A specialist maker of small six-axis robot arms sells through dealers. It needs a servo motor for the arm's elbow, with a holding brake, position feedback and a toothed-belt pulley. The motor goes into new arms and is also sold as a spare, so a dealer's technician must be able to swap it on site, without soldering or setting the feedback. The bare motor should also serve other joints, whose mounts take the common 40 mm servo flange.

The elbow must not drop when power fails. It works all day in a closed arm, beside people. Cost matters less than a long, even life: this is a premium part. The maker machines, grinds, presses, winds and assembles. Regular suppliers provide castings, forgings, mouldings, sheet work, rubber, springs, electronics and plating.

| Need | Target or limit |
|---|---|
| Output | 100 W; 0.32 N m at 3,000 rpm, 0.95 N m peak, 6,000 rpm at most |
| Holding torque, power off | at least 0.4 N m |
| Cogging | under 1 % of rated torque |
| Belt | T2.5, 6 mm wide, on 27 teeth; mid-line 11.1 mm ahead of the servo flange; pull up to 100 N |
| Arm's screws | three M4 at (-20.6, 19), (-15, -26.8) and (11.5, -29.9) mm from the shaft; x along the belt's pull, seen from the motor's rear |
| Belt adjustment | 4 mm along x; tool pin 4 mm, at (-26.3, -0.3) |
| Body | flat sides 16° off x |
| Servo flange | 40 mm square, pilot 30 h7, bolt circle 46 mm |
| Length; across | 120 mm; 70 x 70 mm, without plugs |
| Mass | 0.8 kg |
| Supplies | 200 V class three-phase drive; 24 V for the brake; resolver input, 7 V at 10 kHz |
| Cooling | 40 °C ambient; 2 K/W through the mount and a pad on a flat side |
| Protection | IP40 |
| Volume | 5,000 a year |

The designer's answer:

**What the elbow asks of the motor**

The belt runs on a pitch radius of 27 x 2.5 / (2π) = 10.7 mm, so peak torque alone pulls 0.95 / 0.0107 = 89 N. With tension, 100 N is the design load, 11.1 mm ahead of the flange. The other hard cases are continuous heat in a closed arm and a power cut with the elbow raised.

**1. Fit motor, brake and feedback into 120 mm**

From front to rear on one shaft come pulley, front bearing, motor, brake, rear bearing and resolver. The length is 105.4 mm.

The winding has twelve slots and ten poles, with one coil on each tooth. Its end turns stand at most 2.3 mm above the base of their insulators. A distributed winding crosses several teeth, so its end turns stand taller and lengthen the motor for the same core.

**2. Get 0.32 N m from a 40 mm body**

- The core is 36 mm across and 30 mm long, with a 21 mm bore. Over a 20.1 mm rotor, rated torque is a shear of 0.32 / (2 x 9.5 cm³) = 17 kPa, and peak is 50 kPa.
- Each tooth has 80 turns of 0.25 mm wire. The estimated 0.36 N m/A gives 0.9 A rated and about 2.6 A at peak; the drive is allowed 2.8 A. Back-voltage at 6,000 rpm is an estimated 131 V, within a 200 V class drive.
- Ten crowned NdFeB magnets keep cogging low, at an estimated 0.6 % of rated torque. Each pulls outward with 2.1 g x 9 mm x (628/s)² = 7.5 N at 6,000 rpm. Adhesive and a 0.15 mm glass band hold them.
- The gap over the band is 0.3 mm. The front shield therefore centres directly on the core, with 0.03 mm of play, and not through a chain of housings.

**3. Let the heat out**

Motor and brake lose an estimated 40 W. At 2 K/W the housing reaches 40 + 80 = 120 °C. The wire carries 0.9 / 0.049 = 18 A/mm², so it cannot cool in air: winding and board are potted in filled epoxy that joins them to the housing.

The stator housing is a 6063 extrusion. One long casting would need draft: 0.5° over 72 mm tilts a side by 0.6 mm, which spoils contact with the cooling pad. The core is shrunk in with 0.07 mm of interference. Aluminium outgrows steel by about 0.04 mm at 120 °C, so 0.03 mm remains, and an M2 set screw backs it up.

**4. Hold the elbow without power**

Six springs press the armature, a lining disc and a fixed plate together. Each gives 2.64 N/mm x 4.4 mm = 11.6 N, or 70 N in all. With two faces at a mean radius of 11.65 mm, the brake holds 70 x 2 x 0.4 x 0.01165 = 0.65 N m. If friction falls to 0.3, it holds 0.49 N m.

A permanent-magnet brake is the alternative. It releases only within a band of current, and the coil's resistance rises by nearly half when hot. A spring brake only needs enough current, which suits a plain 24 V output.

The disc floats on a 12 mm square hub. Three spacers set the 0.1 mm gap and take the armature's torque.

**5. Carry the belt on small bearings**

A 698 bearing sits in front and a 696 behind, 68.3 mm apart. The belt acts 12.8 mm ahead of the front one, which carries 100 x 81.1 / 68.3 = 119 N against a static rating of about 900 N. The rear bearing carries 19 N and floats against a wave washer.

The C45 shaft is 8 mm at the front bearing. Its bending stress is 100 x 12.8 / 50.3 = 25 MPa. The shaft turns under this load, so fatigue governs: tripled for the press fit and the shoulder's notch, it is 75 MPa, against about 250 MPa for C45 in rotating bending.

The steel pulley has 8 mm between flanges for the 6 mm belt. Its press fit carries an estimated 6 N m at the loosest tolerance.

**6. Meet the arm without losing the common flange**

The arm's screws lie 28 to 32 mm from the shaft, outside the 40 mm flange. Ears cast on the shield would reach them, but would tie the motor to this joint. A separate 4 mm steel plate on the pilot carries three slots cut for 4 mm of travel, a cross slot for the tool, and the 16° turn. Its 30 mm bore passes over the 26.4 mm pulley flanges, so the plate comes off with the pulley in place.

Against a flat side, one 7 mm screw head on the motor's side would end the belt adjustment about 0.1 mm short of 4 mm. The shield therefore has a cast hollow there, of 4 mm radius and 0.9 mm deep, which clears the head by 4 - 3.5 = 0.5 mm at the end of the travel.

**7. Make it a plug-in spare**

- Phases and earth enter a keyed, latching socket under the lead cover. Its phase pins are soldered into the connection board, which joins the coils in star.
- The brake has its own socket in the yoke, reached through a window in the underside.
- Three resolver pairs run from an M4 x 0.35 socket in the cap to a plug on the resolver. A steel guard keeps them off the turning lobes, and a loop of spare lead lets the cap lift off.
- The resolver is frameless and has five lobes, one for each pole pair. Keyways in line on the shaft set its rotor to the magnets. Slotted ears trim the zero at the factory.

**Making**

- Die-cast A380, then machined and painted: front shield, brake housing, resolver cap.
- Extruded, bored and drilled: stator housing.
- Stamped: both laminations, pulley flanges, armature, brake plate, guards. Armature and brake plate are also ground and nickel plated.
- Laser-cut, with the pilot bore finished on the mill: tensioning plate.
- Turned: shaft, pulley, yoke, spacers. The pulley is hobbed; the shaft's seats are ground.
- Sawn from square bar and reamed: brake hub.
- Moulded: end insulators in PPS, lead cover in PBT, friction disc in phenolic lining.
- Cut and creased from film: slot liners. Coiled: brake springs. Etched in FR4: connection board.
- Bought: bearings, retaining rings, resolver, magnets, sockets, O-ring, screws, hot-surface mark, wire and resin.

**Assembly and service**

1. Press the bonded rotor core onto the shaft; bond and band the magnets.
2. Fit the front bearing and its ring in the shield, and press them on by the inner ring.
3. Line, insulate and wind the stator core. Shrink on its housing, solder the board, and pot.
4. Slide the stator over the rotor in a jig that holds both shaft ends against the magnets' pull. Fit two tie screws.
5. Press on the brake hub. It is 15.3 mm over its corners and cannot pass the potting's 12 mm bore earlier.
6. Build the brake in its housing, release it electrically, slide it over the hub and screw it down.
7. Press on the rear bearing, then fit washer, ring and resolver. Trim the zero; close the cap.
8. Fit earth lug, lead cover, hot-surface mark and plate. Draw the pulley on with a screw in the shaft's end.

The shaft's own end backs the presses from step 5 on, so no bearing takes the force. On site, the technician unplugs three connectors and exchanges the whole unit. The brake leaves with it, so the forearm must be propped before the belt is slackened.

**Check against the brief**

| Target | Verdict |
|---|---|
| 100 W, torques, 6,000 rpm | to be tested; currents and voltage are estimates |
| Hold 0.4 N m | met by calculation: 0.48 N m at friction 0.3 with a worn lining |
| Cogging under 1 % | to be tested; estimate 0.6 % |
| Belt and 100 N pull | met: 27 teeth, mid-line at 11.1 mm; 119 N on the front bearing |
| Arm's screws, tool pin | met: 4.5 mm slots centred on the three points, and a 4.2 mm slot on the pin's |
| 4 mm adjustment | met: with 7 mm screw heads on the motor's side, the hollow in the shield leaves the nearest head 0.5 mm at the end of the travel |
| Body 16° off the belt's pull | met: the plate is screwed on at 16° to the body |
| Servo flange | met: 40 mm square, pilot 30 h7, two 4.5 mm holes on a 46 mm circle |
| 120 mm long | met: 105.4 mm |
| 70 x 70 mm across | met: 60 x 61.6 mm, square to the body |
| 0.8 kg | met: 0.6 kg, the sum of the pieces |
| Supplies | drive met by an estimated 131 V at 6,000 rpm against 200 V; resolver met, made for 7 V at 10 kHz; 24 V to be tested, as a worn brake releases with an estimated 4 N to spare |
| Continuous duty at 40 °C, 2 K/W | missed as yet: the pad's side and thickness aren't settled; at 2 K/W the winding is estimated at 133 °C, with class F insulation, which is to be tested |
| IP40 | to be tested |
| 5,000 a year | not shown: the processes suit the number, but the hours for winding, potting and assembly must be set against the maker's capacity |
| Long, even life | not shown: the bearings' grease life near 120 °C and the lining's wear must be worked out before release |
| Swap on site | motor's side met: three plugs, no soldering, resolver zeroed to the magnets; open for the arm: the resolver repeats every 72° of the shaft, so how the controller finds the elbow's angle again must be settled |
| Premium cost level | not costed |

**Trade-offs to watch**

- With a hot coil, low supply and a gap worn to 0.2 mm, the brake pulls an estimated 75 N against up to 71 N of springs. Wear beyond that may stop it releasing. A dragging brake wears off its own hold, so the controller loads the closed brake to 0.4 N m at each start, checks at every release that it opens, and bars work if either fails.
- The hub's play gives the brake about 1.2° of backlash.
- The motor depends on the cooling pad and has no temperature sensor. The drive's overload model must guard the winding. It cannot see a pad left out at a swap, so every elbow motor must leave the works with its pad bonded on. The pad's side and thickness must be worked out from the arm's gap, which the belt adjustment changes by at least 4 x sin 16° = 1.1 mm.
- The housing is too hot to touch after continuous work. At 40 W of loss the given cooling allows no cooler one, so the lead cover carries a hot-surface mark and the swap needs a measured wait. How hot the arm's skin gets beside people is open, and must be worked out with the arm's maker before release.
- The shaft has no lip seal, only sealed bearings.

**To do next**

The model that follows doesn't have the pad yet; 1 to 4 hold up its release, 5 the first spare.

1. Measure the arm's gap, choose the pad's side and thickness, bond it on, and try it through a swap and a belt adjustment.
2. Try the plate's full travel in an arm, with 7 mm screw heads on the motor's side.
3. Program the brake test and prove it on a worn brake, with its coil hot and its supply low.
4. Work out the bearings' grease life, the lining's wear and the heat of the arm's skin.
5. Time the cooling, settle how the elbow's angle is found again, and write the swap instructions.

design.py (build123d, millimetres) builds the pieces and their assembly, and ends with product, the parts list, where each made piece names the folder of its shop programs. Its other words: bodies: what moves as one, the first standing still; joins: how the copies of a body hold; joints: a tree, each at 0 in the pose drawn; after: joints that move first; flexible: thin and springy; stops: copies that meet at the end of a range; springs: their two ends; cables: drawn only; order: each copy with the way it comes from, and how far; show: about six seconds of the product at work; stands: false if it is held, hung or bolted down; mounted: what a wall, door or bench holds; part_of: the larger machine; in_place: wound, tied or threaded where it sits; carries: the load of its use; yearly: how many are made in a year; spec: the ratings, loads, sizes and flows of such a product; drives: what moves each axis. Part 1 of 2:

FILE: design.py
"""Elbow servo motor of a small robot arm: 100 W, 40 mm frame, with brake, resolver, tensioning plate and belt pulley."""
from functools import cache
from math import cos, pi, radians, sin, sqrt, tan

from build123d import *


# Round pieces are built along their own Z, which points to the rear; their X is the product's y, their Y its z.
# Names that end in _X are stations along the shaft, measured from the motor's flange face.
AXIS_HEIGHT = 37.5
LEAD_IN = 0.3
SPIGOT_PLAY = 0.02  # H7/h7
HOUSING_PLAY = 0.03  # H7/g6: the shield on the core, and the brake housing on its spigot
PITCH = {2: 0.4, 2.5: 0.45, 3: 0.5, 4: 0.7, 5: 0.8}
DRILL_POINT = 140

# Frame: the standard 40 mm servo flange, pilot 30 h7, bolt circle 46
FRAME, FRAME_R = 40, 2
RIB, RELIEF_R = 12.75, 3.5
RELIEVED, FULL = (45, 225), (135, 315)
PILOT_D, PILOT_H = 30, 2.5
BOLT_R, BOLT_HOLE = 23, 4.5
FLANGE_T = 6
HOUSING_X = 16.5  # joint between shield and stator housing
BRAKE_HOUSING_X, NECK_X, CAP_X, END_X = 46.5, 72.5, 74.9, 88.5
SPIGOT_D, SPIGOT_H = 37, 1.5
OUTER_DRAFT, INNER_DRAFT = 0.5, 1.5
STOCK, CAST_R = 0.5, 0.6  # on the machined faces of die castings, and in their inside corners
TIE, TIE_HOLE, TIE_LENGTH = 17, 3.3, 35
TIE_AT = [(-TIE, TIE), (TIE, -TIE)]
REAR_SCREW_R, REAR_SCREW_ANGLES = 20.5, (31, 121, 239, 329)
REAR_SCREW_HOLE, REAR_SCREW_LENGTH = 2.7, 30
VENT_X, VENT_D, VENT_MOUTH = 20.2, 2.7, 3.3

# Tensioning plate, square to its own edges
PLATE_T, PLATE_TURN = 4, 16
PLATE_OUTLINE = [(22.2, 13.9), (3.5, 24.1), (-23.7, 24.1), (-30.4, 17.2), (-30.4, -12.3), (-23.8, -12.3),
                 (-23.8, -27.5), (-17.3, -34), (14.8, -34), (18.3, -30.5), (22.2, 7)]
NOTCH_CORNER, NOTCH_R = 5, 3
SLOTS = [((-20.6, 19), 8.5, 4.5, 0), ((-15, -26.8), 8.5, 4.5, 0), ((11.5, -29.9), 8.5, 4.5, 0),  # M4, 4 mm of travel
         ((-26.3, -0.3), 10, 4.2, 90)]  # for the tensioning tool
JACK_R, JACK_ANGLES, JACK_MOUTH = 20, (30, 210), 6.3
PLATE_SCREW_LENGTH = 10
HEAD_ROOM_D, HEAD_ROOM_H = 8, 5  # hollow in the shield's side, for the 7 mm head of the arm's screw in the first slot

# Pulley: T2.5 to DIN 7721, for a belt 6 wide
TEETH, BELT_PITCH, PULLEY_D = 27, 2.5, 21
GROOVE_DEPTH, GROOVE_TOP, GROOVE_ROOT = 1, 1.83, 0.9
TEETH_X, TEETH_W = -15.1, 8
RIM_D, RIM_T, RIM_FLAT_D, RIM_ANGLE, RIM_BEND = 26.4, 1, 23, 25, 1.5
RIM_SEAT_D, RIM_HOLE, SWAGE_D, SWAGE_H = 17.5, 17.55, 18, 0.8
PULLEY_BORE, PULLEY_BOSS_D = 7.97, 11  # reamed H7, a press fit on the front journal
RECESS_D, RECESS_DEPTH = 10, 2
TOOL_HOLE_D, TOOL_HOLE_R, TOOL_HOLE_DEPTH, PULLEY_TURN = 2.5, 7.15, 5, 114

# Bearings: 698 in front, 696 behind, both with FKM seals and polyurea grease for 150 C
FRONT_BEARING, FRONT_BEARING_X = (8, 19, 6, 11.5), -1.3  # bore, outside, width, inner ring
REAR_BEARING, REAR_BEARING_X = (6, 15, 5, 8.9), 67.5
JOURNAL_FIT = 0.004
FRONT_RING, REAR_RING = (20, 15.2), (15.7, 11.8)  # groove to DIN 472, and the ring's bore
RING_GROOVE_W, RING_T, WAVE_GAP = 1.1, 1, 0.8

# Front shield's inside
SHIELD_LIP_D, SHIELD_BOSS_D, SHIELD_BOSS_X = 15, 23, 6.6
SHIELD_BORE_X, SHIELD_FLOOR_X, SHIELD_DRAFT = 5.6, 4.3, 2.5
SHIELD_RIBS, SHIELD_RIB_W, SHIELD_RIB_H = 6, 1.8, 1.2

# Stator: 12 slots, one coil on each tooth, wound in pairs
CORE_X, SHEET_T, SHEETS = 10.5, 0.5, 60
CORE_L = SHEETS * SHEET_T
CORE_D, CORE_BORE, CORE_FIT = 36, 21, 0.07
SHIELD_BORE = CORE_D + CORE_FIT + HOUSING_PLAY
SLOT_COUNT, TOOTH_W, TIP_BACK, SLOT_FLOOR, SLOT_MOUTH, SLOT_R = 12, 2.4, 11.2, 16.3, 1.8, 0.4
SLOT_HALF = 180 / SLOT_COUNT
KEY_AT, KEY_LENGTH = (-2, -4.6), 3  # set screw under the lead cover: it clocks the core and holds it when hot
KEYWAY_R, KEYWAYS = 17.4, {180 + SLOT_HALF: 2.4, 180 - SLOT_HALF: 3.6}  # angle and width: for the set screw, and clear of the earth screw
INSULATOR_D, INSULATOR_T, INSULATOR_WALL_R, INSULATOR_WALL_H = 34.8, 1.5, 16.35, 3
LINER_T, LINER_FLAP = 0.2, 2.5  # the flaps close the slot's mouth, and part the two coils in it
COIL_FROM, COIL_TO, END_TURN = TIP_BACK + LINER_T, SLOT_FLOOR - LINER_T, (1.3, 2.3)
COIL_GAP = 0.55  # half of the winding needle's passage
COIL_LEAD_R, COIL_LEAD_D = 12.2, 0.5
HOUSING_REAR_BORE = 35.4
POT_STEP, POT_WELL_X, POT_REAR_BORE, POT_END_X = (12.1, 7), 43, 12, 47.4  # the step, radius and station, clears the bearing's boss

# Connection board
BOARD_X = CORE_X + CORE_L + INSULATOR_T + INSULATOR_WALL_H
BOARD_T, BOARD_D, BOARD_BORE, BOARD_FLAT, PAD_HOLE = 1, 34.8, 14, 16.5, 0.8
PHASE_PAD_X, PHASE_PITCH = -15.2, 3.8
PHASE_PADS = {phase: (PHASE_PAD_X, k * PHASE_PITCH) for k, phase in enumerate("UVW", -1)}

# Rotor: 10 poles; crowned magnets keep the cogging under 1 % of the rated torque
POLES, ROTOR_CORE_D, ROTOR_BORE, MAGNET_SEAT_R = 10, 17, 10, 7.7
MAGNET_D, MAGNET_W, MAGNET_CROWN, GLUE_T, BAND_T = 20.1, 4.3, 8.5, 0.05, 0.15
SHAFT_KEYWAY_W, KEY_PLAY, CORE_KEYWAY_R, RESOLVER_KEYWAY_R = 2, 0.06, 4.2, 1.8  # in line, so that a lobe of the resolver stands over a pole

# Brake: spring-applied, 24 V
YOKE_X, YOKE_L, YOKE_D, YOKE_BORE = 55.2, 11.8, 35, 9
YOKE_GROOVE, YOKE_GROOVE_DEPTH = (8.2, 13.2), 8.8
WRAP_T, WRAP_PLAY, WRAP_X = 0.15, 0.1, 0.2  # the coil's tape, and the resin beside it and over it
BRAKE_GAP, ARMATURE_T, DISC_T, BRAKE_PLATE_T = 0.1, 2.3, 2.4, 2.3  # the gap may wear to 0.2
ARMATURE_X = YOKE_X - BRAKE_GAP - ARMATURE_T
DISC_X = ARMATURE_X - DISC_T
BRAKE_PLATE_X = DISC_X - BRAKE_PLATE_T
ARMATURE_D, BRAKE_PLATE_D = 34.6, 35.6
DISC_D, LINING_BORE, DISC_RELIEF, DISC_COLLAR_D, DISC_COLLAR_H, DISC_LEAD_IN = 26.6, 20, 0.2, 18.8, 1.6, 0.6
BRAKE_R, BRAKE_SCREW_ANGLES, BRAKE_SCREW_LENGTH, BRAKE_SCREW_HEAD, M2_HOLE = 15.25, (90, 210, 330), 22, 4.48, 2.2
SPACER_D, SPACER_L, SPACER_NOTCH = 3.4, YOKE_X - DISC_X, 3.6
SPRING_ANGLES, SPRING_POCKET_D, SPRING_POCKET_DEPTH = [angle + side for angle in BRAKE_SCREW_ANGLES for side in (-35, 35)], 3.1, 10
SPRING_D, SPRING_WIRE, SPRING_COILS, SPRING_FREE = 2.9, 0.5, 15, 14.5  # 11.6 N each
SPRING_L = SPRING_POCKET_DEPTH + BRAKE_GAP
YOKE_SLOT_W, YOKE_SLOT_DEPTH = 6.2, 7.5  # it holds the brake's socket, which faces the underside
BRAKE_SOCKET_SIZE, BRAKE_MOUTH_X, VARISTOR_SIZE = (6.1, 3.9, 5.8), 60.4, (3.2, 1.6, 1.2)
HUB_X, HUB_FLATS, HUB_R, HUB_BORE, DISC_PLAY = 47.8, 12, 2, 8, 0.08
HUB_CLEAR = 0.5  # to the armature, which follows the lining as it wears
HUB_L = round(ARMATURE_X - HUB_CLEAR - HUB_X, 2)
GUARD_D, GUARD_BORE, GUARD_T, GUARD_RECESS_D = 18, 8.3, 0.3, 18.2

# Brake housing's inside
BRAKE_ROOM_D, YOKE_SEAT_L, SEAT_TAPER = 36.2, 3, (0.1, 0.5)
END_WALL_X, REAR_BOSS_D, SCREW_BOSS_D = 70.5, 19.4, 5.6
BRAKE_WINDOW_L, BRAKE_WINDOW_W = 11, 6.5
NECK_D, NECK_END_X = 35, 82
O_RING, O_GROOVE_X, O_GROOVE_W, O_GROOVE_D = (33, 1), 75.1, 1.5, 33.45
SENSOR_ROOM_D, SENSOR_FLOOR_X = 24, 75.2
NECK_NOTCH_W, NECK_NOTCH_R, NECK_NOTCH_X = 7, 11, 77

# Resolver: 12 teeth, and a lobe for each pair of poles
RESOLVER_D, RESOLVER_BORE, RESOLVER_L, RESOLVER_SHAFT_D = 26, 13.6, 4.5, 5
RESOLVER_X = NECK_END_X - RESOLVER_L
RESOLVER_TEETH, RESOLVER_TOOTH_W, RESOLVER_SLOT_D = 12, 1.6, 22.4
LOBE_R, LOBE_RISE = 6.1, 0.35
NECK_SCREW_R, EAR_ANGLES, EAR_T, EAR_SCREW_LENGTH = 14.75, (30, 210), 2, 6
HEADER_ANGLE, HEADER_R, HEADER_SIZE, PLUG_SIZE, PLUG_DEPTH = 130, 13.8, (4.6, 7, 2.4), (3, 5.6, 3.6), 1.8
LID_D, LID_T, LID_EAR_W = 22.4, 0.5, 4  # the guard between the turning lobes and the leads

# Resolver cap and sensor outlet
CAP_D, STUB_X, STUB_D, STUB_H = 38.5, 79.2, 5.2, 2
CAP_DRAFT = 1
CAP_WALL, CAP_ROOM_D, CAP_EDGE_R = 2, 34.6, 0.5
CAP_SCREW_ANGLES, CAP_BOSS_D, CAP_SCREW_LENGTH, CAP_POCKET_D, CAP_POCKET_DEPTH = (90, 270), 6.4, 8, 4.2, 2.2
SENSOR_SOCKET_D, SENSOR_PITCH, SENSOR_BARREL_H, SENSOR_FLANGE = 4, 0.35, 1.6, (6.8, 1.2)  # M4 x 0.35 for the plug's coupling nut

# Lead cover: its X is the product's x, its Y the product's z, its Z points away from the body
COVER_X, COVER_L, COVER_W, COVER_TOP_W = 36.9, 17.4, 20.6, 16.2
COVER_H, COVER_KNEE, COVER_R, COVER_DRAFT = 10.5, 2.5, 0.8, 1
COVER_SCREW_AT, COVER_POCKET_D, POCKET_MOUTH = [(5.5, 7.6), (5.5, -7.6)], 4.4, 3.4
COVER_STUB_AT, COVER_STUB_R = (0, 6), 0.3
COVER_WALL, TOWER_D = 1.3, 6.4
LABEL_CORNERS, LABEL_T = [(-6.7, -5.5), (2.8, 0), (-6.7, 5.5)], 0.1  # on the cover's top, clear of the screw pockets
SOCKET_X, SOCKET_L, SOCKET_W, SOCKET_H, PIN_PITCH = 39.3, 8.8, 8, 7.3, 3
LATCH_L, LATCH_ANGLE, LATCH_W, STEM_NOTCH_W = 1.5, 22, 3, 10
EARTH_AT, EARTH_FACE_D, EARTH_FACE_DEPTH, LUG_T, LOCK_WASHER_T = (-4.1, 5.8), 7, 0.1, 0.6, 0.65  # on bare metal

# Shaft: each step's diameter, the station at which it ends, and the length of the taper that leads on to it
SHAFT_X, SHAFT_TAP_DEPTH, SHAFT_MOUTH = -14, 8, 5
CENTRE_D, SHAFT_END_D = 1.6, 4.6
HUB_FIT, RESOLVER_FIT = 0.032, 0.027  # H7/s6, drawn at the shaft's upper limit
SHAFT_STEPS = {
    "front journal": (FRONT_BEARING[0] + JOURNAL_FIT, FRONT_BEARING_X + FRONT_BEARING[2], 0),
    "collar": (11.4, CORE_X, 0),
    "core seat": (ROTOR_BORE + 0.05, CORE_X + CORE_L + 0.8, 0.8),  # knurled
    "hub shoulder": (9.6, HUB_X, 0),
    "hub seat": (HUB_BORE + HUB_FIT, HUB_X + HUB_L + 0.5, 0.5),
    "bearing shoulder": (7.8, REAR_BEARING_X, 0),
    "rear journal": (REAR_BEARING[0] + JOURNAL_FIT, REAR_BEARING_X + REAR_BEARING[2] + 0.6, 0.6),
    "resolver shoulder": (5.7, RESOLVER_X, 0),
    "resolver seat": (RESOLVER_SHAFT_D + RESOLVER_FIT, NECK_END_X + 0.6, 0.6),
}
SHAFT_END_X = SHAFT_STEPS["resolver seat"][1]
SHAFT_KEYWAYS = [(CORE_KEYWAY_R, CORE_X, HUB_X), (RESOLVER_KEYWAY_R, RESOLVER_X, SHAFT_END_X)]  # floor, from, and open end

UP = (Align.CENTER, Align.CENTER, Align.MIN)
DOWN = (Align.CENTER, Align.CENTER, Align.MAX)


def polar(radius, angle):
    return radius * cos(radians(angle)), radius * sin(radians(angle))


def ring_of(radius, angles):
    return [polar(radius, angle) for angle in angles]


def turned(point, angle):
    c, s = cos(radians(angle)), sin(radians(angle))
    return point[0] * c - point[1] * s, point[0] * s + point[1] * c


def slope(angle):
    return tan(radians(angle))


def half_section(points, rounded=()):
    """A closed (radius, z) outline, to be revolved about Z; the corners with those numbers are rounded for casting."""
    with BuildSketch(Plane.XZ) as section:
        with BuildLine():
            Polyline(*points, close=True)
        make_face()
        if rounded:
            fillet([section.vertices().sort_by_distance(points[k])[0] for k in rounded], CAST_R)
    return section.sketch


def drilled(d, depth):
    """The room of a drilled blind hole that runs down from z = 0."""
    with BuildPart() as hole:
        revolve(half_section([(0, 0), (d / 2, 0), (d / 2, -depth), (0, -depth - d / 2 / slope(DRILL_POINT / 2))]), Axis.Z)
    return hole.part


def tap_depths(d, grip):
    """Depth of thread and of core hole for a screw that grips so far."""
    thread = round(grip + 1.6 * PITCH[d], 1)
    return thread, round(thread + 1.6 * PITCH[d] + 0.05, 1)


def tapped(d, grip):
    """The room of a tapped blind hole that runs down from z = 0."""
    thread, core = tap_depths(d, grip)
    with BuildPart() as hole:
        add(drilled(d - PITCH[d], core))
        Cylinder(d / 2, thread, align=DOWN)
    return hole.part


def facing(z, points, way=1):
    """Places on a face at height z that looks along +Z (1) or -Z (-1)."""
    return [Location((x, y, z), (0 if way > 0 else 180, 0, 0)) for x, y in points]


def open_notch(inner, width):
    """A round-ended notch from that radius out through the rim on -X."""
    with BuildSketch() as notch:
        with Locations((-inner - FRAME / 4, 0)):
            SlotOverall(FRAME / 2, width)
    return notch.sketch


def frame_section(relieved=()):
    """The square of the body, with tool room cut from the corners at those angles."""
    with BuildSketch() as section:
        Rectangle(FRAME, FRAME)
        for angle in relieved:
            with Locations(polar((RIB + FRAME / 2) * sqrt(2), angle)):
                RectangleRounded(FRAME, FRAME, RELIEF_R, mode=Mode.SUBTRACT)
        fillet([v for v in section.vertices() if max(abs(v.X), abs(v.Y)) > FRAME / 2 - 0.01], FRAME_R)
    return section.sketch


# ---------------------------------------------------------------- plate and pulley

def plate_blank():
    with BuildSketch() as blank:
        with BuildLine():
            Polyline(*PLATE_OUTLINE, close=True)
        make_face()
        fillet(blank.vertices().sort_by_distance(PLATE_OUTLINE[NOTCH_CORNER])[0], NOTCH_R)
    return blank.sketch


PLATE_SCREW_AT = ring_of(BOLT_R, [angle - PLATE_TURN for angle in FULL])


def make_tensioning_plate():
    with BuildPart() as plate:
        extrude(plate_blank(), PLATE_T, dir=(0, 0, 1))
        Hole(PILOT_D / 2)
        chamfer(plate.edges().filter_by(GeomType.CIRCLE).group_by(Axis.Z)[-1].sort_by(SortBy.RADIUS)[-1], LEAD_IN)
        with BuildSketch():
            for centre, length, width, angle in SLOTS:
                with Locations(centre):
                    SlotOverall(length, width, rotation=angle)
        extrude(amount=PLATE_T, mode=Mode.SUBTRACT)
        with Locations(*PLATE_SCREW_AT):
            Hole(BOLT_HOLE / 2)
        with Locations(*facing(0, ring_of(JACK_R, JACK_ANGLES), -1)):
            CounterSinkHole(5 / 2, JACK_MOUTH / 2, counter_sink_angle=90)  # M5, to jack the plate off the pilot
    return plate.part


PULLEY_FACE = -RIM_T - SWAGE_H
PULLEY_END = FRONT_BEARING_X - TEETH_X
RECESS_END = PULLEY_FACE + RECESS_DEPTH + (RECESS_D - PULLEY_BORE) / 2


def pulley_body(spare=0):
    """The pulley before its hub, longer by so much at each end, is swaged over the flanges."""
    root, seat, boss, bore = PULLEY_D / 2 - GROOVE_DEPTH, RIM_SEAT_D / 2, PULLEY_BOSS_D / 2, PULLEY_BORE / 2
    front, back = PULLEY_FACE - spare, TEETH_W - PULLEY_FACE + spare
    with BuildPart() as pulley:
        revolve(half_section([
            (RECESS_D / 2, front), (seat, front), (seat, 0), (PULLEY_D / 2, 0), (PULLEY_D / 2, TEETH_W), (seat, TEETH_W),
            (seat, back), (boss, back), (boss, PULLEY_END), (bore + LEAD_IN, PULLEY_END), (bore, PULLEY_END - LEAD_IN),
            (bore, RECESS_END), (RECESS_D / 2, PULLEY_FACE + RECESS_DEPTH)]), Axis.Z)
        with BuildSketch():
            with PolarLocations(root + GROOVE_DEPTH / 2, TEETH):
                Polygon((-GROOVE_DEPTH / 2, -GROOVE_ROOT / 2), (GROOVE_DEPTH / 2, -GROOVE_TOP / 2),
                        (GROOVE_DEPTH / 2, GROOVE_TOP / 2), (-GROOVE_DEPTH / 2, GROOVE_ROOT / 2), align=None)
        extrude(amount=TEETH_W, mode=Mode.SUBTRACT)
        with Locations(*facing(front, ring_of(TOOL_HOLE_R, (0, 180)), -1)):
            add(drilled(TOOL_HOLE_D, TOOL_HOLE_DEPTH + spare), mode=Mode.SUBTRACT)
    return pulley.part


def make_pulley():
    with BuildPart() as pulley:
        add(pulley_body())
        with BuildSketch(Plane.XY.offset(PULLEY_FACE), Plane.XY.offset(TEETH_W + RIM_T)):
            Circle(SWAGE_D / 2)
            Circle(RIM_SEAT_D / 2, mode=Mode.SUBTRACT)
        extrude(amount=SWAGE_H)
    return pulley.part


def dish_line(z, start, end):
    """A face of the pulley flange, z above its underside: flat from radius start, then flared out to radius end."""
    knee = RIM_FLAT_D / 2 + (RIM_T - z) * slope(RIM_ANGLE / 2)
    with BuildLine() as line:
        FilletPolyline((start, z), (knee, z), (end, z + (end - knee) * slope(RIM_ANGLE)), radius=RIM_BEND + RIM_T - z)
    return line.line


def make_pulley_flange():
    with BuildPart() as flange:
        with BuildSketch(Plane.XZ):
            with BuildLine() as outline:
                add(dish_line(0, RIM_HOLE / 2, RIM_D / 2))
                add(dish_line(RIM_T, RIM_HOLE / 2, RIM_D / 2))
                for ends in (outline.vertices().group_by(Axis.X)[0], outline.vertices().group_by(Axis.X)[-1]):
                    Line(*ends)
            make_face()
        revolve(axis=Axis.Z)
    return flange.part


# ---------------------------------------------------------------- housings

def shield_casting():
    """Front shield as die-cast, with stock on pilot, joint faces and bearing seat."""
    room_end, room_r = HOUSING_X + STOCK, SHIELD_BORE / 2 - 0.25
    floor_r = room_r - (room_end - SHIELD_FLOOR_X) * slope(SHIELD_DRAFT)
    seat_r, seat_floor = FRONT_BEARING[1] / 2 - STOCK, FRONT_BEARING_X + STOCK
    with BuildPart() as casting:
        with BuildSketch(Plane.XY.offset(FLANGE_T)):
            add(frame_section())
        extrude(amount=-FLANGE_T - STOCK, taper=OUTER_DRAFT)
        with BuildSketch(Plane.XY.offset(FLANGE_T)):
            add(frame_section(RELIEVED))
        extrude(amount=room_end - FLANGE_T, taper=OUTER_DRAFT)
        with BuildSketch(Plane.XY.offset(-STOCK)):
            Circle(PILOT_D / 2 + STOCK)
        extrude(amount=-PILOT_H, taper=2 * INNER_DRAFT)
        fillet(casting.edges().filter_by_position(Axis.Z, -STOCK, -STOCK).sort_by(SortBy.LENGTH)[-1], CAST_R)
        revolve(half_section([
            (0, room_end), (room_r, room_end), (floor_r, SHIELD_FLOOR_X), (SHIELD_BOSS_D / 2 + 0.2, SHIELD_FLOOR_X),
            (SHIELD_BOSS_D / 2, SHIELD_BOSS_X), (seat_r, SHIELD_BOSS_X), (seat_r - 0.3, seat_floor), (SHIELD_LIP_D / 2 - STOCK, seat_floor),
            (SHIELD_LIP_D / 2 - STOCK - 0.1, -PILOT_H - STOCK), (0, -PILOT_H - STOCK)], (2, 3, 4, 6)), Axis.Z, mode=Mode.SUBTRACT)
        with BuildSketch(Plane.XY.offset(SHIELD_FLOOR_X)):
            with PolarLocations((SHIELD_BOSS_D + SHIELD_BORE) / 4, SHIELD_RIBS):
                Rectangle((SHIELD_BORE - SHIELD_BOSS_D) / 2 + 0.5, SHIELD_RIB_W)
        extrude(amount=SHIELD_RIB_H, taper=2 * INNER_DRAFT)
        (y, z), length, width, _ = SLOTS[0]
        with Locations((*turned((y + (length - width) / 2, z), PLATE_TURN), HEAD_ROOM_H)):  # lets the screw's head reach the slot's end
            Cone(HEAD_ROOM_D / 2 + (HEAD_ROOM_H + STOCK) * slope(OUTER_DRAFT), HEAD_ROOM_D / 2, HEAD_ROOM_H + STOCK, align=DOWN, mode=Mode.SUBTRACT)
    return casting.part


RING_X = FRONT_BEARING_X + FRONT_BEARING[2]
PLATE_SCREW_GRIP = PLATE_SCREW_LENGTH - PLATE_T
TIE_GRIP = TIE_LENGTH - (BRAKE_HOUSING_X - HOUSING_X)


def make_front_shield():
    seat, pilot, bore, groove = FRONT_BEARING[1] / 2, (PILOT_D - SPIGOT_PLAY) / 2, SHIELD_BORE / 2, FRONT_RING[0] / 2
    with BuildPart() as shield:
        add(shield_casting())
        revolve(half_section([  # pilot and flange face
            (0, -PILOT_H), (pilot - LEAD_IN, -PILOT_H), (pilot, -PILOT_H + LEAD_IN), (pilot, 0), (FRAME, 0), (FRAME, -2 * PILOT_H), (0, -2 * PILOT_H)]),
            Axis.Z, mode=Mode.SUBTRACT)
        revolve(half_section([  # bearing seat and ring groove
            (0, -PILOT_H), (SHIELD_LIP_D / 2, -PILOT_H), (SHIELD_LIP_D / 2, FRONT_BEARING_X), (seat, FRONT_BEARING_X), (seat, RING_X),
            (groove, RING_X), (groove, RING_X + RING_GROOVE_W), (seat, RING_X + RING_GROOVE_W), (seat, SHIELD_BOSS_X - LEAD_IN),
            (seat + LEAD_IN, SHIELD_BOSS_X), (0, SHIELD_BOSS_X)]), Axis.Z, mode=Mode.SUBTRACT)
        revolve(half_section([  # the bore that centres the shield on the stator's core, and the joint face
            (bore - 1, SHIELD_BORE_X), (bore, SHIELD_BORE_X), (bore, HOUSING_X - 2 * LEAD_IN), (bore + LEAD_IN, HOUSING_X), (FRAME, HOUSING_X),
            (FRAME, HOUSING_X + 1), (bore - 1, HOUSING_X + 1)]), Axis.Z, mode=Mode.SUBTRACT)
        with Locations(*facing(FLANGE_T, ring_of(BOLT_R, RELIEVED))):
            Cylinder(BOLT_HOLE / 2, FLANGE_T, align=DOWN, mode=Mode.SUBTRACT)
        with Locations(*facing(0, ring_of(BOLT_R, FULL), -1)):
            add(tapped(4, PLATE_SCREW_GRIP), mode=Mode.SUBTRACT)
        with Locations(*facing(HOUSING_X, TIE_AT)):
            add(tapped(3, TIE_GRIP), mode=Mode.SUBTRACT)
    return shield.part


HOUSING_L = BRAKE_HOUSING_X - HOUSING_X
BRAKE_HOUSING_L = NECK_X - BRAKE_HOUSING_X
CORE_STOP = CORE_X + CORE_L - HOUSING_X
REAR_SCREW_AT = ring_of(REAR_SCREW_R, REAR_SCREW_ANGLES)
REAR_SCREW_GRIP = REAR_SCREW_LENGTH - BRAKE_HOUSING_L
*SIDE_HOLES, EARTH_HOLE = [(y, COVER_X + x - HOUSING_X) for x, y in (*COVER_SCREW_AT, KEY_AT, EARTH_AT)]  # Y and Z of the threads under the cover
CORNER_R = (FRAME / 2 - FRAME_R) * sqrt(2) + FRAME_R
VENT_DEPTH = CORNER_R - TIE * sqrt(2)


def make_stator_housing():
    rear, spigot = HOUSING_L + SPIGOT_H, (SPIGOT_D - HOUSING_PLAY) / 2
    side = Plane.YZ.offset(-FRAME / 2)
    with BuildPart() as housing:
        extrude(frame_section(RELIEVED), HOUSING_L)
        revolve(half_section([(0, HOUSING_L), (spigot, HOUSING_L), (spigot, rear - LEAD_IN), (spigot - LEAD_IN, rear), (0, rear)]), Axis.Z)
        revolve(half_section([  # shrink seat of the core and its shoulder
            (0, 0), (CORE_D / 2 + LEAD_IN, 0), (CORE_D / 2, 2 * LEAD_IN), (CORE_D / 2, CORE_STOP),
            (HOUSING_REAR_BORE / 2, CORE_STOP), (HOUSING_REAR_BORE / 2, rear), (0, rear)]), Axis.Z, mode=Mode.SUBTRACT)
        with Locations(*TIE_AT):
            Hole(TIE_HOLE / 2)
        with Locations(*facing(HOUSING_L, REAR_SCREW_AT)):
            add(tapped(2.5, REAR_SCREW_GRIP), mode=Mode.SUBTRACT)
        with BuildSketch(side):  # notch for the power socket's stem, and threads under the cover
            with Locations((0, HOUSING_L + FRAME / 4 - STEM_NOTCH_W / 2)):
                SlotOverall(FRAME / 2, STEM_NOTCH_W, rotation=90)
            with Locations(*SIDE_HOLES):
                Circle(2 / 2)
            with Locations(EARTH_HOLE):
                Circle(3 / 2)
        extrude(amount=FRAME / 4, mode=Mode.SUBTRACT)
        with BuildSketch(side):  # spot face of the earth lug, masked against paint
            with Locations(EARTH_HOLE):
                Circle(EARTH_FACE_D / 2)
        extrude(amount=EARTH_FACE_DEPTH, mode=Mode.SUBTRACT)
        with Locations(Plane((*polar(CORNER_R, FULL[0]), VENT_X - HOUSING_X), z_dir=polar(1, FULL[0]))):  # vent of the tie screw's passage
            add(drilled(VENT_D, VENT_DEPTH), mode=Mode.SUBTRACT)
            Cone(0, VENT_MOUTH / 2, VENT_MOUTH / 2, align=DOWN, mode=Mode.SUBTRACT)
    return housing.part


def brake_z(station):
    return station - BRAKE_HOUSING_X


YOKE_END = brake_z(YOKE_X + YOKE_L)
REAR_RING_X = REAR_BEARING_X + REAR_BEARING[2] + WAVE_GAP
REAR_GROOVE = brake_z(REAR_RING_X + RING_T - RING_GROOVE_W), brake_z(REAR_RING_X + RING_T)
BRAKE_SCREW_AT = ring_of(BRAKE_R, BRAKE_SCREW_ANGLES)
BRAKE_SCREW_GRIP = BRAKE_PLATE_X + BRAKE_SCREW_LENGTH - YOKE_X - YOKE_L
NECK_SCREW_GRIP = CAP_SCREW_LENGTH - (END_X - CAP_POCKET_DEPTH - NECK_END_X)


def brake_housing_casting():
    """Brake housing as die-cast, with stock on joint faces, neck and seats."""
    seat_start, seat_r, floor = YOKE_END - YOKE_SEAT_L, YOKE_D / 2 - 0.3, brake_z(END_WALL_X)
    bearing_r, back, end = REAR_BEARING[1] / 2 - STOCK, brake_z(SENSOR_FLOOR_X), brake_z(NECK_END_X) + STOCK
    with BuildPart() as casting:
        with BuildSketch(Plane.XY.offset(-STOCK)):
            add(frame_section(RELIEVED + FULL))
        extrude(amount=BRAKE_HOUSING_L + 2 * STOCK, taper=OUTER_DRAFT)
        with BuildSketch(Plane.XY.offset(BRAKE_HOUSING_L + STOCK)):
            Circle(NECK_D / 2 + STOCK)
        extrude(amount=NECK_END_X - NECK_X, taper=INNER_DRAFT)
        fillet(casting.edges().filter_by_position(Axis.Z, BRAKE_HOUSING_L, BRAKE_HOUSING_L + 1).sort_by(SortBy.LENGTH)[-1], CAST_R)
        revolve(half_section([
            (0, -STOCK), (BRAKE_ROOM_D / 2, -STOCK), (BRAKE_ROOM_D / 2 - (seat_start + STOCK) * slope(INNER_DRAFT), seat_start), (seat_r, seat_start),
            (seat_r - 0.3, floor), (REAR_BOSS_D / 2 + 0.2, floor), (REAR_BOSS_D / 2, YOKE_END - STOCK), (bearing_r, YOKE_END - STOCK),
            (bearing_r - 0.3, back), (SENSOR_ROOM_D / 2, back), (SENSOR_ROOM_D / 2 + 0.4, end), (0, end)], (4, 5, 9)), Axis.Z, mode=Mode.SUBTRACT)
        with BuildSketch(Plane.XY.offset(floor)):
            with Locations(*BRAKE_SCREW_AT):
                Circle(SCREW_BOSS_D / 2)
        extrude(amount=YOKE_END - STOCK - floor, taper=2 * INNER_DRAFT)
    return casting.part


def make_brake_housing():
    neck, end, groove = (NECK_D - 2 * SPIGOT_PLAY) / 2, brake_z(NECK_END_X), brake_z(O_GROOVE_X)
    yoke, seat, sensor, seat_start = YOKE_D / 2, REAR_BEARING[1] / 2, RESOLVER_D / 2, YOKE_END - YOKE_SEAT_L
    socket, back, mouth = SPIGOT_D / 2, brake_z(SENSOR_FLOOR_X), yoke + SEAT_TAPER[0]
    with BuildPart() as housing:
        add(brake_housing_casting())
        revolve(half_section([  # joint face, spigot socket, the yoke's seat, and the bearing's, which is open to the rear
            (0, -1), (FRAME, -1), (FRAME, 0), (socket + LEAD_IN, 0), (socket, LEAD_IN), (socket, SPIGOT_H + 0.1), (mouth, SPIGOT_H + 0.1),
            (mouth, seat_start), (yoke, seat_start + SEAT_TAPER[1]), (yoke, YOKE_END), (seat, YOKE_END),
            (seat, REAR_GROOVE[0]), (REAR_RING[0] / 2, REAR_GROOVE[0]), (REAR_RING[0] / 2, REAR_GROOVE[1]), (seat, REAR_GROOVE[1]),
            (seat, back - LEAD_IN), (seat + LEAD_IN, back), (0, back)]), Axis.Z, mode=Mode.SUBTRACT)
        revolve(half_section([  # rear face, neck, O-ring groove and resolver seat
            (FRAME, BRAKE_HOUSING_L), (neck, BRAKE_HOUSING_L), (neck, groove), (O_GROOVE_D / 2, groove), (O_GROOVE_D / 2, groove + O_GROOVE_W),
            (neck, groove + O_GROOVE_W), (neck, end - LEAD_IN), (neck - LEAD_IN, end), (sensor + LEAD_IN, end), (sensor, end - LEAD_IN),
            (sensor, brake_z(RESOLVER_X) - 0.2), (0, brake_z(RESOLVER_X) - 0.2), (0, end + 1), (FRAME, end + 1)]), Axis.Z, mode=Mode.SUBTRACT)
        with Locations(*REAR_SCREW_AT):
            Hole(REAR_SCREW_HOLE / 2)
        with Locations(*facing(YOKE_END, BRAKE_SCREW_AT, -1)):
            add(tapped(2, BRAKE_SCREW_GRIP), mode=Mode.SUBTRACT)
        with Locations(*facing(end, ring_of(NECK_SCREW_R, EAR_ANGLES + CAP_SCREW_ANGLES))):
            add(tapped(2, NECK_SCREW_GRIP), mode=Mode.SUBTRACT)
        with BuildSketch(Plane.XY.offset(end)):  # room for the sensor socket, which also clocks the cap
            add(open_notch(NECK_NOTCH_R - NECK_NOTCH_W / 2, NECK_NOTCH_W))
        extrude(amount=NECK_NOTCH_X - NECK_END_X, mode=Mode.SUBTRACT)
        with BuildSketch(Plane.XZ.offset(FRAME / 2)):  # window of the brake's socket in the underside
            with Locations((0, brake_z(BRAKE_MOUTH_X))):
                SlotOverall(BRAKE_WINDOW_L, BRAKE_WINDOW_W)
        extrude(amount=-FRAME / 8, mode=Mode.SUBTRACT)
    return housing.part


CAP_L, CAP_SEAT_L = END_X - CAP_X, NECK_END_X - CAP_X
OUTLET_Y = (STUB_X - CAP_X + STOCK) * slope(CAP_DRAFT) - CAP_D / 2
CAP_SCREW_AT = ring_of(NECK_SCREW_R, CAP_SCREW_ANGLES)


def cap_casting():
    """Resolver cap as die-cast, with stock on its mouth and bosses."""
    floor = CAP_L - CAP_WALL
    with BuildPart() as casting:
        with BuildSketch(Plane.XY.offset(-STOCK)):
            Circle(CAP_D / 2)
        extrude(amount=CAP_L + STOCK, taper=CAP_DRAFT)
        fillet(casting.edges().sort_by(Axis.Z)[-1], CAP_EDGE_R)
        revolve(half_section([(0, -STOCK), (CAP_ROOM_D / 2, -STOCK), (CAP_ROOM_D / 2 - (floor + STOCK) * slope(INNER_DRAFT), floor), (0, floor)], (2,)),
                Axis.Z, mode=Mode.SUBTRACT)
        with BuildSketch(Plane.XY.offset(floor)):
            with Locations(*CAP_SCREW_AT):
                Circle(CAP_BOSS_D / 2)
        extrude(amount=CAP_SEAT_L - STOCK - floor, taper=2 * INNER_DRAFT)
    return casting.part


def make_resolver_cap():
    bore = NECK_D / 2
    with BuildPart() as cap:
        add(cap_casting())
        revolve(half_section([
            (0, -1), (FRAME, -1), (FRAME, 0), (bore + 0.25, 0), (bore, 0.5), (bore, CAP_SEAT_L), (0, CAP_SEAT_L)]), Axis.Z, mode=Mode.SUBTRACT)
        with Locations(*facing(CAP_L, CAP_SCREW_AT)):
            CounterBoreHole(M2_HOLE / 2, CAP_POCKET_D / 2, CAP_POCKET_DEPTH)
        with BuildSketch(Plane.YZ.offset(-CAP_D / 2)):
            with Locations((0, STUB_X - CAP_X)):
                Circle(SENSOR_SOCKET_D / 2)
        extrude(amount=2 * CAP_WALL, mode=Mode.SUBTRACT)
    return cap.part


# ---------------------------------------------------------------- stator

def both_sides(points):
    """Corners of the slot on +X: their mirrored twins going outward, then themselves coming back."""
    return [(x, -y) for x, y in points] + points[::-1]


def flank(x, lined=0):
    """The place on the tooth's flank, or on the liner that covers it, so far out in the slot on +X."""
    return x, x * slope(SLOT_HALF) - (TOOTH_W / 2 + lined) / cos(radians(SLOT_HALF))


SLOT_CORNERS = both_sides([(CORE_BORE / 2 - 2, SLOT_MOUTH / 2), (TIP_BACK, SLOT_MOUTH / 2), flank(TIP_BACK), flank(SLOT_FLOOR)])
SLOT_ANGLES = [2 * SLOT_HALF * k for k in range(SLOT_COUNT)]
PAIR_ANGLES = SLOT_ANGLES[1::2]
COIL_LEAD_AT = ring_of(COIL_LEAD_R, (-SLOT_HALF, SLOT_HALF))


def toothed_ring(outside):
    with BuildSketch() as slot:
        Polygon(*SLOT_CORNERS, align=None)
        fillet([slot.vertices().sort_by_distance(corner)[0] for corner in SLOT_CORNERS[2:-2]], SLOT_R)
    with BuildSketch() as ring:
        Circle(outside / 2)
        Circle(CORE_BORE / 2, mode=Mode.SUBTRACT)
        with PolarLocations(0, SLOT_COUNT):
            add(slot.sketch, mode=Mode.SUBTRACT)
    return ring.sketch


def make_stator_lamination():
    with BuildPart() as lamination:
        with BuildSketch():
            add(toothed_ring(CORE_D + CORE_FIT))
            for angle, width in KEYWAYS.items():  # each behind a tooth
                with PolarLocations(KEYWAY_R, 1, start_angle=angle):
                    Rectangle(2, width, align=(Align.MIN, Align.CENTER), mode=Mode.SUBTRACT)
        extrude(amount=SHEET_T)
    return lamination.part


@cache
def make_end_insulator():
    """End plate over the teeth, located by the liners' ends, with a wall outside the coils and a cheek on each tooth tip."""
    with BuildPart() as insulator:
        extrude(toothed_ring(INSULATOR_D), INSULATOR_T)
        with BuildSketch(Plane.XY.offset(INSULATOR_T)):
            add(toothed_ring(INSULATOR_D))
            Circle(INSULATOR_WALL_R, mode=Mode.SUBTRACT)
        extrude(amount=INSULATOR_WALL_H)
        with BuildSketch(Plane.XY.offset(INSULATOR_T)):
            add(toothed_ring(INSULATOR_D))
            RegularPolygon(TIP_BACK, SLOT_COUNT, major_radius=False, rotation=SLOT_HALF, mode=Mode.INTERSECT)
        extrude(amount=END_TURN[0])
    return insulator.part


LINER_L, FLAP_END, FLAP_BACK = CORE_L + 2 * INSULATOR_T, TIP_BACK + LINER_FLAP, COIL_GAP - LINER_T
LINER_BACK = both_sides([(FLAP_END, FLAP_BACK), (TIP_BACK, FLAP_BACK), flank(TIP_BACK), flank(SLOT_FLOOR)])
LINER_FACE = both_sides([(FLAP_END, COIL_GAP), (COIL_FROM, COIL_GAP), flank(COIL_FROM, LINER_T), flank(COIL_TO, LINER_T)])


def make_slot_liner():
    """Its flaps stand open in the slot's mouth during winding, and are then tucked in."""
    with BuildPart() as liner:
        with BuildSketch():
            with BuildLine():
                FilletPolyline(*LINER_BACK, radius=SLOT_R)
                FilletPolyline(*LINER_FACE, radius=SLOT_R - LINER_T)
                Line(LINER_BACK[0], LINER_FACE[0])
                Line(LINER_BACK[-1], LINER_FACE[-1])
            make_face()
        extrude(amount=LINER_L, dir=(0, 0, 1))
    return liner.part


def tooth_coil():
    """80 turns on the tooth on +X, about the middle of the core; they fill two thirds of a side's 7.9 mm2."""
    corners = [(COIL_FROM, COIL_GAP), (COIL_TO, COIL_GAP), flank(COIL_TO, LINER_T), flank(COIL_FROM, LINER_T)]
    with BuildSketch() as side:
        Polygon(*[turned(corner, -SLOT_HALF) for corner in corners], align=None)
        fillet(side.vertices(), SLOT_R - LINER_T)
    with BuildPart() as coil:
        for x, end_turn in zip((TIP_BACK - 0.1, COIL_TO + 0.05), END_TURN):
            with BuildSketch(Plane.YZ.offset(x)):
                RectangleRounded(2 * (x * slope(SLOT_HALF) - COIL_GAP / cos(radians(SLOT_HALF))), LINER_L + 2 * end_turn, end_turn)
        loft(ruled=True)
        with BuildSketch():
            RegularPolygon(COIL_TO, SLOT_COUNT, major_radius=False)
            RegularPolygon(COIL_FROM, SLOT_COUNT, major_radius=False, mode=Mode.SUBTRACT)
        extrude(amount=LINER_L, both=True, mode=Mode.INTERSECT)
        Box(CORE_D, CORE_D, LINER_L, mode=Mode.SUBTRACT)
        with BuildSketch():
            add(side.sketch)
            mirror(about=Plane.XZ)
        extrude(amount=LINER_L / 2, both=True)
    return coil.part


@cache
def make_stator_coil():
    """The two coils beside the slot on +X, wound in opposite senses from one wire, with both ends led up to the board."""
    with BuildPart() as pair:
        with PolarLocations(0, 2, start_angle=-SLOT_HALF, angular_range=4 * SLOT_HALF):
            add(tooth_coil())
        with Locations((COIL_TO - 1, 0, -LINER_L / 2 - COIL_LEAD_D)):  # the crossing from tooth to tooth
            Cylinder(COIL_LEAD_D / 2, 4 * COIL_GAP, rotation=(90, 0, 0))
        with Locations(*facing(LINER_L / 2 + 0.5, COIL_LEAD_AT)):
            Cylinder(COIL_LEAD_D / 2, INSULATOR_WALL_H + BOARD_T, align=UP)
    return pair.part


@cache
def make_connection_board():
    with BuildPart() as board:
        with BuildSketch():
            Circle(BOARD_D / 2)
            Circle(BOARD_BORE / 2, mode=Mode.SUBTRACT)
            with Locations((-BOARD_FLAT, 0)):  # room for the power socket's stem
                Rectangle(2, BOARD_D, align=(Align.MAX, Align.CENTER), mode=Mode.SUBTRACT)
        extrude(amount=BOARD_T)
        with Locations(*[turned(lead, angle) for angle in PAIR_ANGLES for lead in COIL_LEAD_AT], *PHASE_PADS.values()):
            Hole(PAD_HOLE / 2)
    return board.part


def make_stator_potting():
    """Resin cast under vacuum round a mandrel: it fills the slots, buries coils, board and socket pins, and leads their heat to the housing."""
    bore, wall, front, back = CORE_BORE / 2, INSULATOR_WALL_R + 0.5, CORE_X - INSULATOR_T, CORE_X + CORE_L + INSULATOR_T
    step_r, step_x = POT_STEP
    with BuildPart() as potting:
        revolve(half_section([(bore, front), (bore, step_x + 0.5), (bore + LEAD_IN, step_x), (step_r, step_x), (step_r + 0.2, front - INSULATOR_WALL_H),
                              (wall, front - INSULATOR_WALL_H), (wall, front)]), Axis.Z)
        revolve(half_section([(bore, back), (wall, back), (wall, BOARD_X), (HOUSING_REAR_BORE / 2, BOARD_X), (HOUSING_REAR_BORE / 2, POT_END_X),
                              (POT_REAR_BORE / 2, POT_END_X), (POT_REAR_BORE / 2, BOARD_X - 1), (bore, POT_WELL_X)]), Axis.Z)
        with BuildSketch(Plane.XY.offset(front)):
            with PolarLocations(0, SLOT_COUNT):
                Polygon(*both_sides([(bore + 0.05, SLOT_MOUTH / 2), (TIP_BACK, SLOT_MOUTH / 2), (TIP_BACK, FLAP_BACK), (FLAP_END, FLAP_BACK), (FLAP_END, COIL_GAP),
                                     (COIL_TO, COIL_GAP)]), align=None)
        extrude(amount=LINER_L)
        with Locations(*facing(CORE_X, [(0, 0)], -1), (0, 0, CORE_X + CORE_L)):
            add(make_end_insulator(), mode=Mode.SUBTRACT)
        with Locations(*[Location((0, 0, CORE_X + CORE_L / 2), angle) for angle in PAIR_ANGLES]):
            add(make_stator_coil(), mode=Mode.SUBTRACT)
        with Locations((0, 0, BOARD_X)):
            add(make_connection_board(), mode=Mode.SUBTRACT)
        add(make_power_socket(), mode=Mode.SUBTRACT)
    return potting.part


# ---------------------------------------------------------------- rotor

def shaft_outline():
    """(radius, station) from front to rear."""
    front_r = SHAFT_STEPS["front journal"][0] / 2
    points, start = [(front_r - LEAD_IN, SHAFT_X)], SHAFT_X + LEAD_IN
    for d, end, lead in SHAFT_STEPS.values():
        points += [(d / 2, start), (d / 2, end - lead)]
        start = end
    return points + [(SHAFT_END_D / 2, SHAFT_END_X)]


def make_shaft():
    with BuildPart() as shaft:
        revolve(half_section([(0, SHAFT_X), *shaft_outline(), (0, SHAFT_END_X)]), Axis.Z)
        with Locations(*facing(SHAFT_X, [(0, 0)], -1)):  # M4 centre hole with a 60 degree mouth, for grinding and for drawing the pulley on
            add(tapped(4, SHAFT_TAP_DEPTH), mode=Mode.SUBTRACT)
            Cone(0, SHAFT_MOUTH / 2, SHAFT_MOUTH / 2 / slope(30), align=DOWN, mode=Mode.SUBTRACT)
        with Locations((0, 0, SHAFT_END_X)):  # centre, for turning, grinding and assembly
            Cone(0, CENTRE_D / 2, CENTRE_D / 2 / slope(30), align=DOWN, mode=Mode.SUBTRACT)
        for floor, start, end in SHAFT_KEYWAYS:
            with BuildSketch(Plane.YZ.offset(floor)):
                with Locations((0, (start + end) / 2)):
                    SlotCenterToCenter(end - start, SHAFT_KEYWAY_W, rotation=90)
            extrude(amount=ROTOR_BORE / 2, mode=Mode.SUBTRACT)
    return shaft.part


def keyed_bore(d, keyway_r):
    """A bore with a tab on +X that fits the shaft's keyway."""
    with BuildSketch() as bore:
        Circle(d / 2)
        with Locations((keyway_r + 0.1, 0)):
            Rectangle(d, SHAFT_KEYWAY_W - KEY_PLAY, align=(Align.MIN, Align.CENTER), mode=Mode.SUBTRACT)
    return bore.sketch


def seated_disc(outside, glue):
    """A disc with a flat seat for each magnet, and that much room for glue; the ribs between the seats space and drive the magnets."""
    with BuildSketch() as disc:
        Circle(outside / 2)
        with PolarLocations(MAGNET_SEAT_R + GLUE_T - glue, POLES):
            Rectangle(MAGNET_D, MAGNET_W + 2 * glue, align=(Align.MIN, Align.CENTER), mode=Mode.SUBTRACT)
    return disc.sketch


def make_rotor_lamination():
    with BuildPart() as lamination:
        with BuildSketch():
            add(seated_disc(ROTOR_CORE_D, GLUE_T))
            add(keyed_bore(ROTOR_BORE, CORE_KEYWAY_R), mode=Mode.SUBTRACT)
        extrude(amount=SHEET_T)
    return lamination.part


def make_magnet():
    with BuildPart() as magnet:
        with BuildSketch():
            with Locations((MAGNET_D / 2 - MAGNET_CROWN, 0)):
                Circle(MAGNET_CROWN)
            with Locations((MAGNET_SEAT_R + GLUE_T, 0)):
                Rectangle(MAGNET_D, MAGNET_W, align=(Align.MIN, Align.CENTER), mode=Mode.INTERSECT)
        extrude(amount=CORE_L)
    return magnet.part

def make_magnet_adhesive():
    """The bond line under each magnet, and the fill between them that carries the band."""
    with BuildPart() as adhesive:
        with BuildSketch():
            add(seated_disc(MAGNET_D, 0))
            add(seated_disc(ROTOR_CORE_D, GLUE_T), mode=Mode.SUBTRACT)
        extrude(amount=CORE_L)
    return adhesive.part


def make_tube(outside, bore, length):
    with BuildPart() as tube:
        Cylinder(outside / 2, length, align=UP)
        Hole(bore / 2)
    return tube.part


def make_magnet_band():
    return make_tube(MAGNET_D + 2 * BAND_T, MAGNET_D, CORE_L)


# ---------------------------------------------------------------- brake

SPRING_AT = ring_of(BRAKE_R, SPRING_ANGLES)
BRAKE_SOCKET_BACK = YOKE_GROOVE[1] + 0.05


def make_brake_yoke():
    outside = YOKE_D / 2 - SPIGOT_PLAY
    with BuildPart() as yoke:
        revolve(half_section([
            (YOKE_BORE / 2, 0), (YOKE_GROOVE[0], 0), (YOKE_GROOVE[0], YOKE_GROOVE_DEPTH), (YOKE_GROOVE[1], YOKE_GROOVE_DEPTH), (YOKE_GROOVE[1], 0),
            (outside, 0), (outside, YOKE_L - LEAD_IN), (outside - LEAD_IN, YOKE_L), (GUARD_RECESS_D / 2, YOKE_L),
            (GUARD_RECESS_D / 2, YOKE_L - GUARD_T), (YOKE_BORE / 2, YOKE_L - GUARD_T)]), Axis.Z)
        with Locations(*BRAKE_SCREW_AT):
            Hole(M2_HOLE / 2)
        with Locations(*SPRING_AT):
            Cylinder(SPRING_POCKET_D / 2, SPRING_POCKET_DEPTH, align=UP, mode=Mode.SUBTRACT)
        with BuildSketch():
            add(open_notch(YOKE_GROOVE[0] + 1, YOKE_SLOT_W), rotation=90)
        extrude(amount=YOKE_SLOT_DEPTH, mode=Mode.SUBTRACT)
    return yoke.part


def coil_ring(inset):
    """The taped brake coil in the yoke's coordinates, or with an inset the copper in it."""
    inner, outer = YOKE_GROOVE[0] + WRAP_PLAY + inset, YOKE_GROOVE[1] - WRAP_PLAY - inset
    front, back = WRAP_X + inset, YOKE_GROOVE_DEPTH - inset
    return half_section([(inner, front), (outer, front), (outer, back), (inner, back)])


def make_brake_coil():
    """Wound in 25 layers on a mandrel and baked solid; its ends lead to the socket."""
    with BuildPart() as coil:
        revolve(coil_ring(WRAP_T), Axis.Z)
        with BuildSketch(Plane.XZ.offset(BRAKE_SOCKET_BACK)):
            with Locations((0, BRAKE_MOUTH_X - YOKE_X)):
                with GridLocations(2, 1, 2, 1):
                    Circle(COIL_LEAD_D / 2)
        extrude(amount=-1)
    return coil.part


def make_coil_wrap():
    with BuildPart() as wrap:
        revolve(coil_ring(0), Axis.Z)
        add(make_brake_coil(), mode=Mode.SUBTRACT)
    return wrap.part


def make_brake_spring():
    return make_tube(SPRING_D, SPRING_D - 2 * SPRING_WIRE, SPRING_L)


def make_armature():
    with BuildPart() as armature:
        with BuildSketch():
            Circle(ARMATURE_D / 2)
            Circle(YOKE_BORE / 2, mode=Mode.SUBTRACT)
            for angle in BRAKE_SCREW_ANGLES:  # guided, and held against turning, by the spacers
                add(open_notch(BRAKE_R - SPACER_NOTCH / 2, SPACER_NOTCH), rotation=angle + 180, mode=Mode.SUBTRACT)
        extrude(amount=ARMATURE_T)
    return armature.part


def make_brake_plate():
    with BuildPart() as plate:
        Cylinder(BRAKE_PLATE_D / 2, BRAKE_PLATE_T, align=UP)
        Hole(LINING_BORE / 2)
        with Locations(*facing(0, BRAKE_SCREW_AT, -1)):
            CounterSinkHole(M2_HOLE / 2, BRAKE_SCREW_HEAD / 2, counter_sink_angle=90)
    return plate.part


def make_friction_disc(stock=0):
    """It rubs on its outer ring only. That is faced, since its thickness sets the gap, and the square hole is broached."""
    ring, rim, collar, back = LINING_BORE / 2, DISC_D / 2, DISC_COLLAR_D / 2, DISC_T - DISC_RELIEF
    flats = HUB_FLATS + DISC_PLAY
    with BuildPart() as disc:
        revolve(half_section([(0, -DISC_COLLAR_H), (collar, -DISC_COLLAR_H), (collar, DISC_RELIEF), (ring, DISC_RELIEF), (ring, -stock), (rim, -stock),
                              (rim, DISC_T + stock), (ring, DISC_T + stock), (ring, back), (0, back)]), Axis.Z)
        with BuildSketch(Plane.XY.offset(-DISC_COLLAR_H)):
            RectangleRounded(flats - 2 * stock, flats - 2 * stock, HUB_R - stock)
        extrude(amount=DISC_COLLAR_H + back, mode=Mode.SUBTRACT)
        with BuildSketch(Plane.XY.offset(-DISC_COLLAR_H)):  # lead-in, which turns the free disc into line with the hub
            RectangleRounded(flats + 2 * DISC_LEAD_IN, flats + 2 * DISC_LEAD_IN, HUB_R + DISC_LEAD_IN)
        extrude(amount=DISC_LEAD_IN + stock, taper=45, mode=Mode.SUBTRACT)
    return disc.part


HUB_CORNER_R = (HUB_FLATS / 2 - HUB_R) * sqrt(2) + HUB_R


def make_brake_hub():
    bore = HUB_BORE / 2
    with BuildPart() as hub:
        with BuildSketch():
            RectangleRounded(HUB_FLATS, HUB_FLATS, HUB_R)
        extrude(amount=HUB_L)
        revolve(half_section([  # bore, and lead-ins for shaft and disc
            (bore + LEAD_IN, 0), (HUB_FLATS, 0), (HUB_CORNER_R + 0.5, HUB_L - 1), (HUB_CORNER_R - 0.5, HUB_L), (bore, HUB_L), (bore, LEAD_IN)]),
            Axis.Z, mode=Mode.INTERSECT)
    return hub.part


def make_spacer():
    return make_tube(SPACER_D, M2_HOLE, SPACER_L)


def make_dust_guard():
    return make_tube(GUARD_D, GUARD_BORE, GUARD_T)


# ---------------------------------------------------------------- resolver guard

LID_SCREW_AT = ring_of(NECK_SCREW_R, (0, 180))


def lid_blank():
    with BuildSketch() as blank:
        Circle(LID_D / 2)
        SlotCenterToCenter(2 * NECK_SCREW_R, LID_EAR_W)
        fillet([v for v in blank.vertices() if abs(v.X) < LID_D / 2], 1)
    return blank.sketch


def make_resolver_guard():
    """It shuts the turning lobes off from the leads under the cap, and is the washer of both slotted ears"""
    with BuildPart() as guard:
        extrude(lid_blank(), LID_T)
        with Locations(*LID_SCREW_AT):
            Hole(M2_HOLE / 2)
    return guard.part


# ---------------------------------------------------------------- lead cover

def cover_form(inset):
    """The outside of the lead cover, or with an inset the room in it."""
    lean = slope(COVER_DRAFT)
    taper = (COVER_W - COVER_TOP_W) / 2 / (COVER_H - COVER_KNEE)
    with BuildPart() as form:
        for z, width in ((0, COVER_W), (COVER_KNEE, COVER_W - 2 * COVER_KNEE * lean), (COVER_H - inset, COVER_TOP_W + 2 * inset * taper)):
            with BuildSketch(Plane.XY.offset(z)):
                Rectangle(COVER_L - 2 * (inset + z * lean), width - 2 * inset)
        loft(ruled=True)
        fillet([edge for edge in form.edges() if edge.center().Z > 0.1 and abs(edge.center().Z - COVER_KNEE) > 0.1], 0.4 if inset else COVER_R)
    return form.part


def cover_pockets():
    """Room for the screw heads, open to the sloping sides."""
    with BuildPart() as pockets:
        with BuildSketch(Plane.XY.offset(COVER_KNEE)):
            for x, y in COVER_SCREW_AT:
                with Locations((x, y)):
                    Circle(COVER_POCKET_D / 2)
                with Locations((x, y * 1.3)):
                    Rectangle(POCKET_MOUTH, COVER_POCKET_D)
        extrude(amount=COVER_H, taper=-COVER_DRAFT)
    return pockets.part
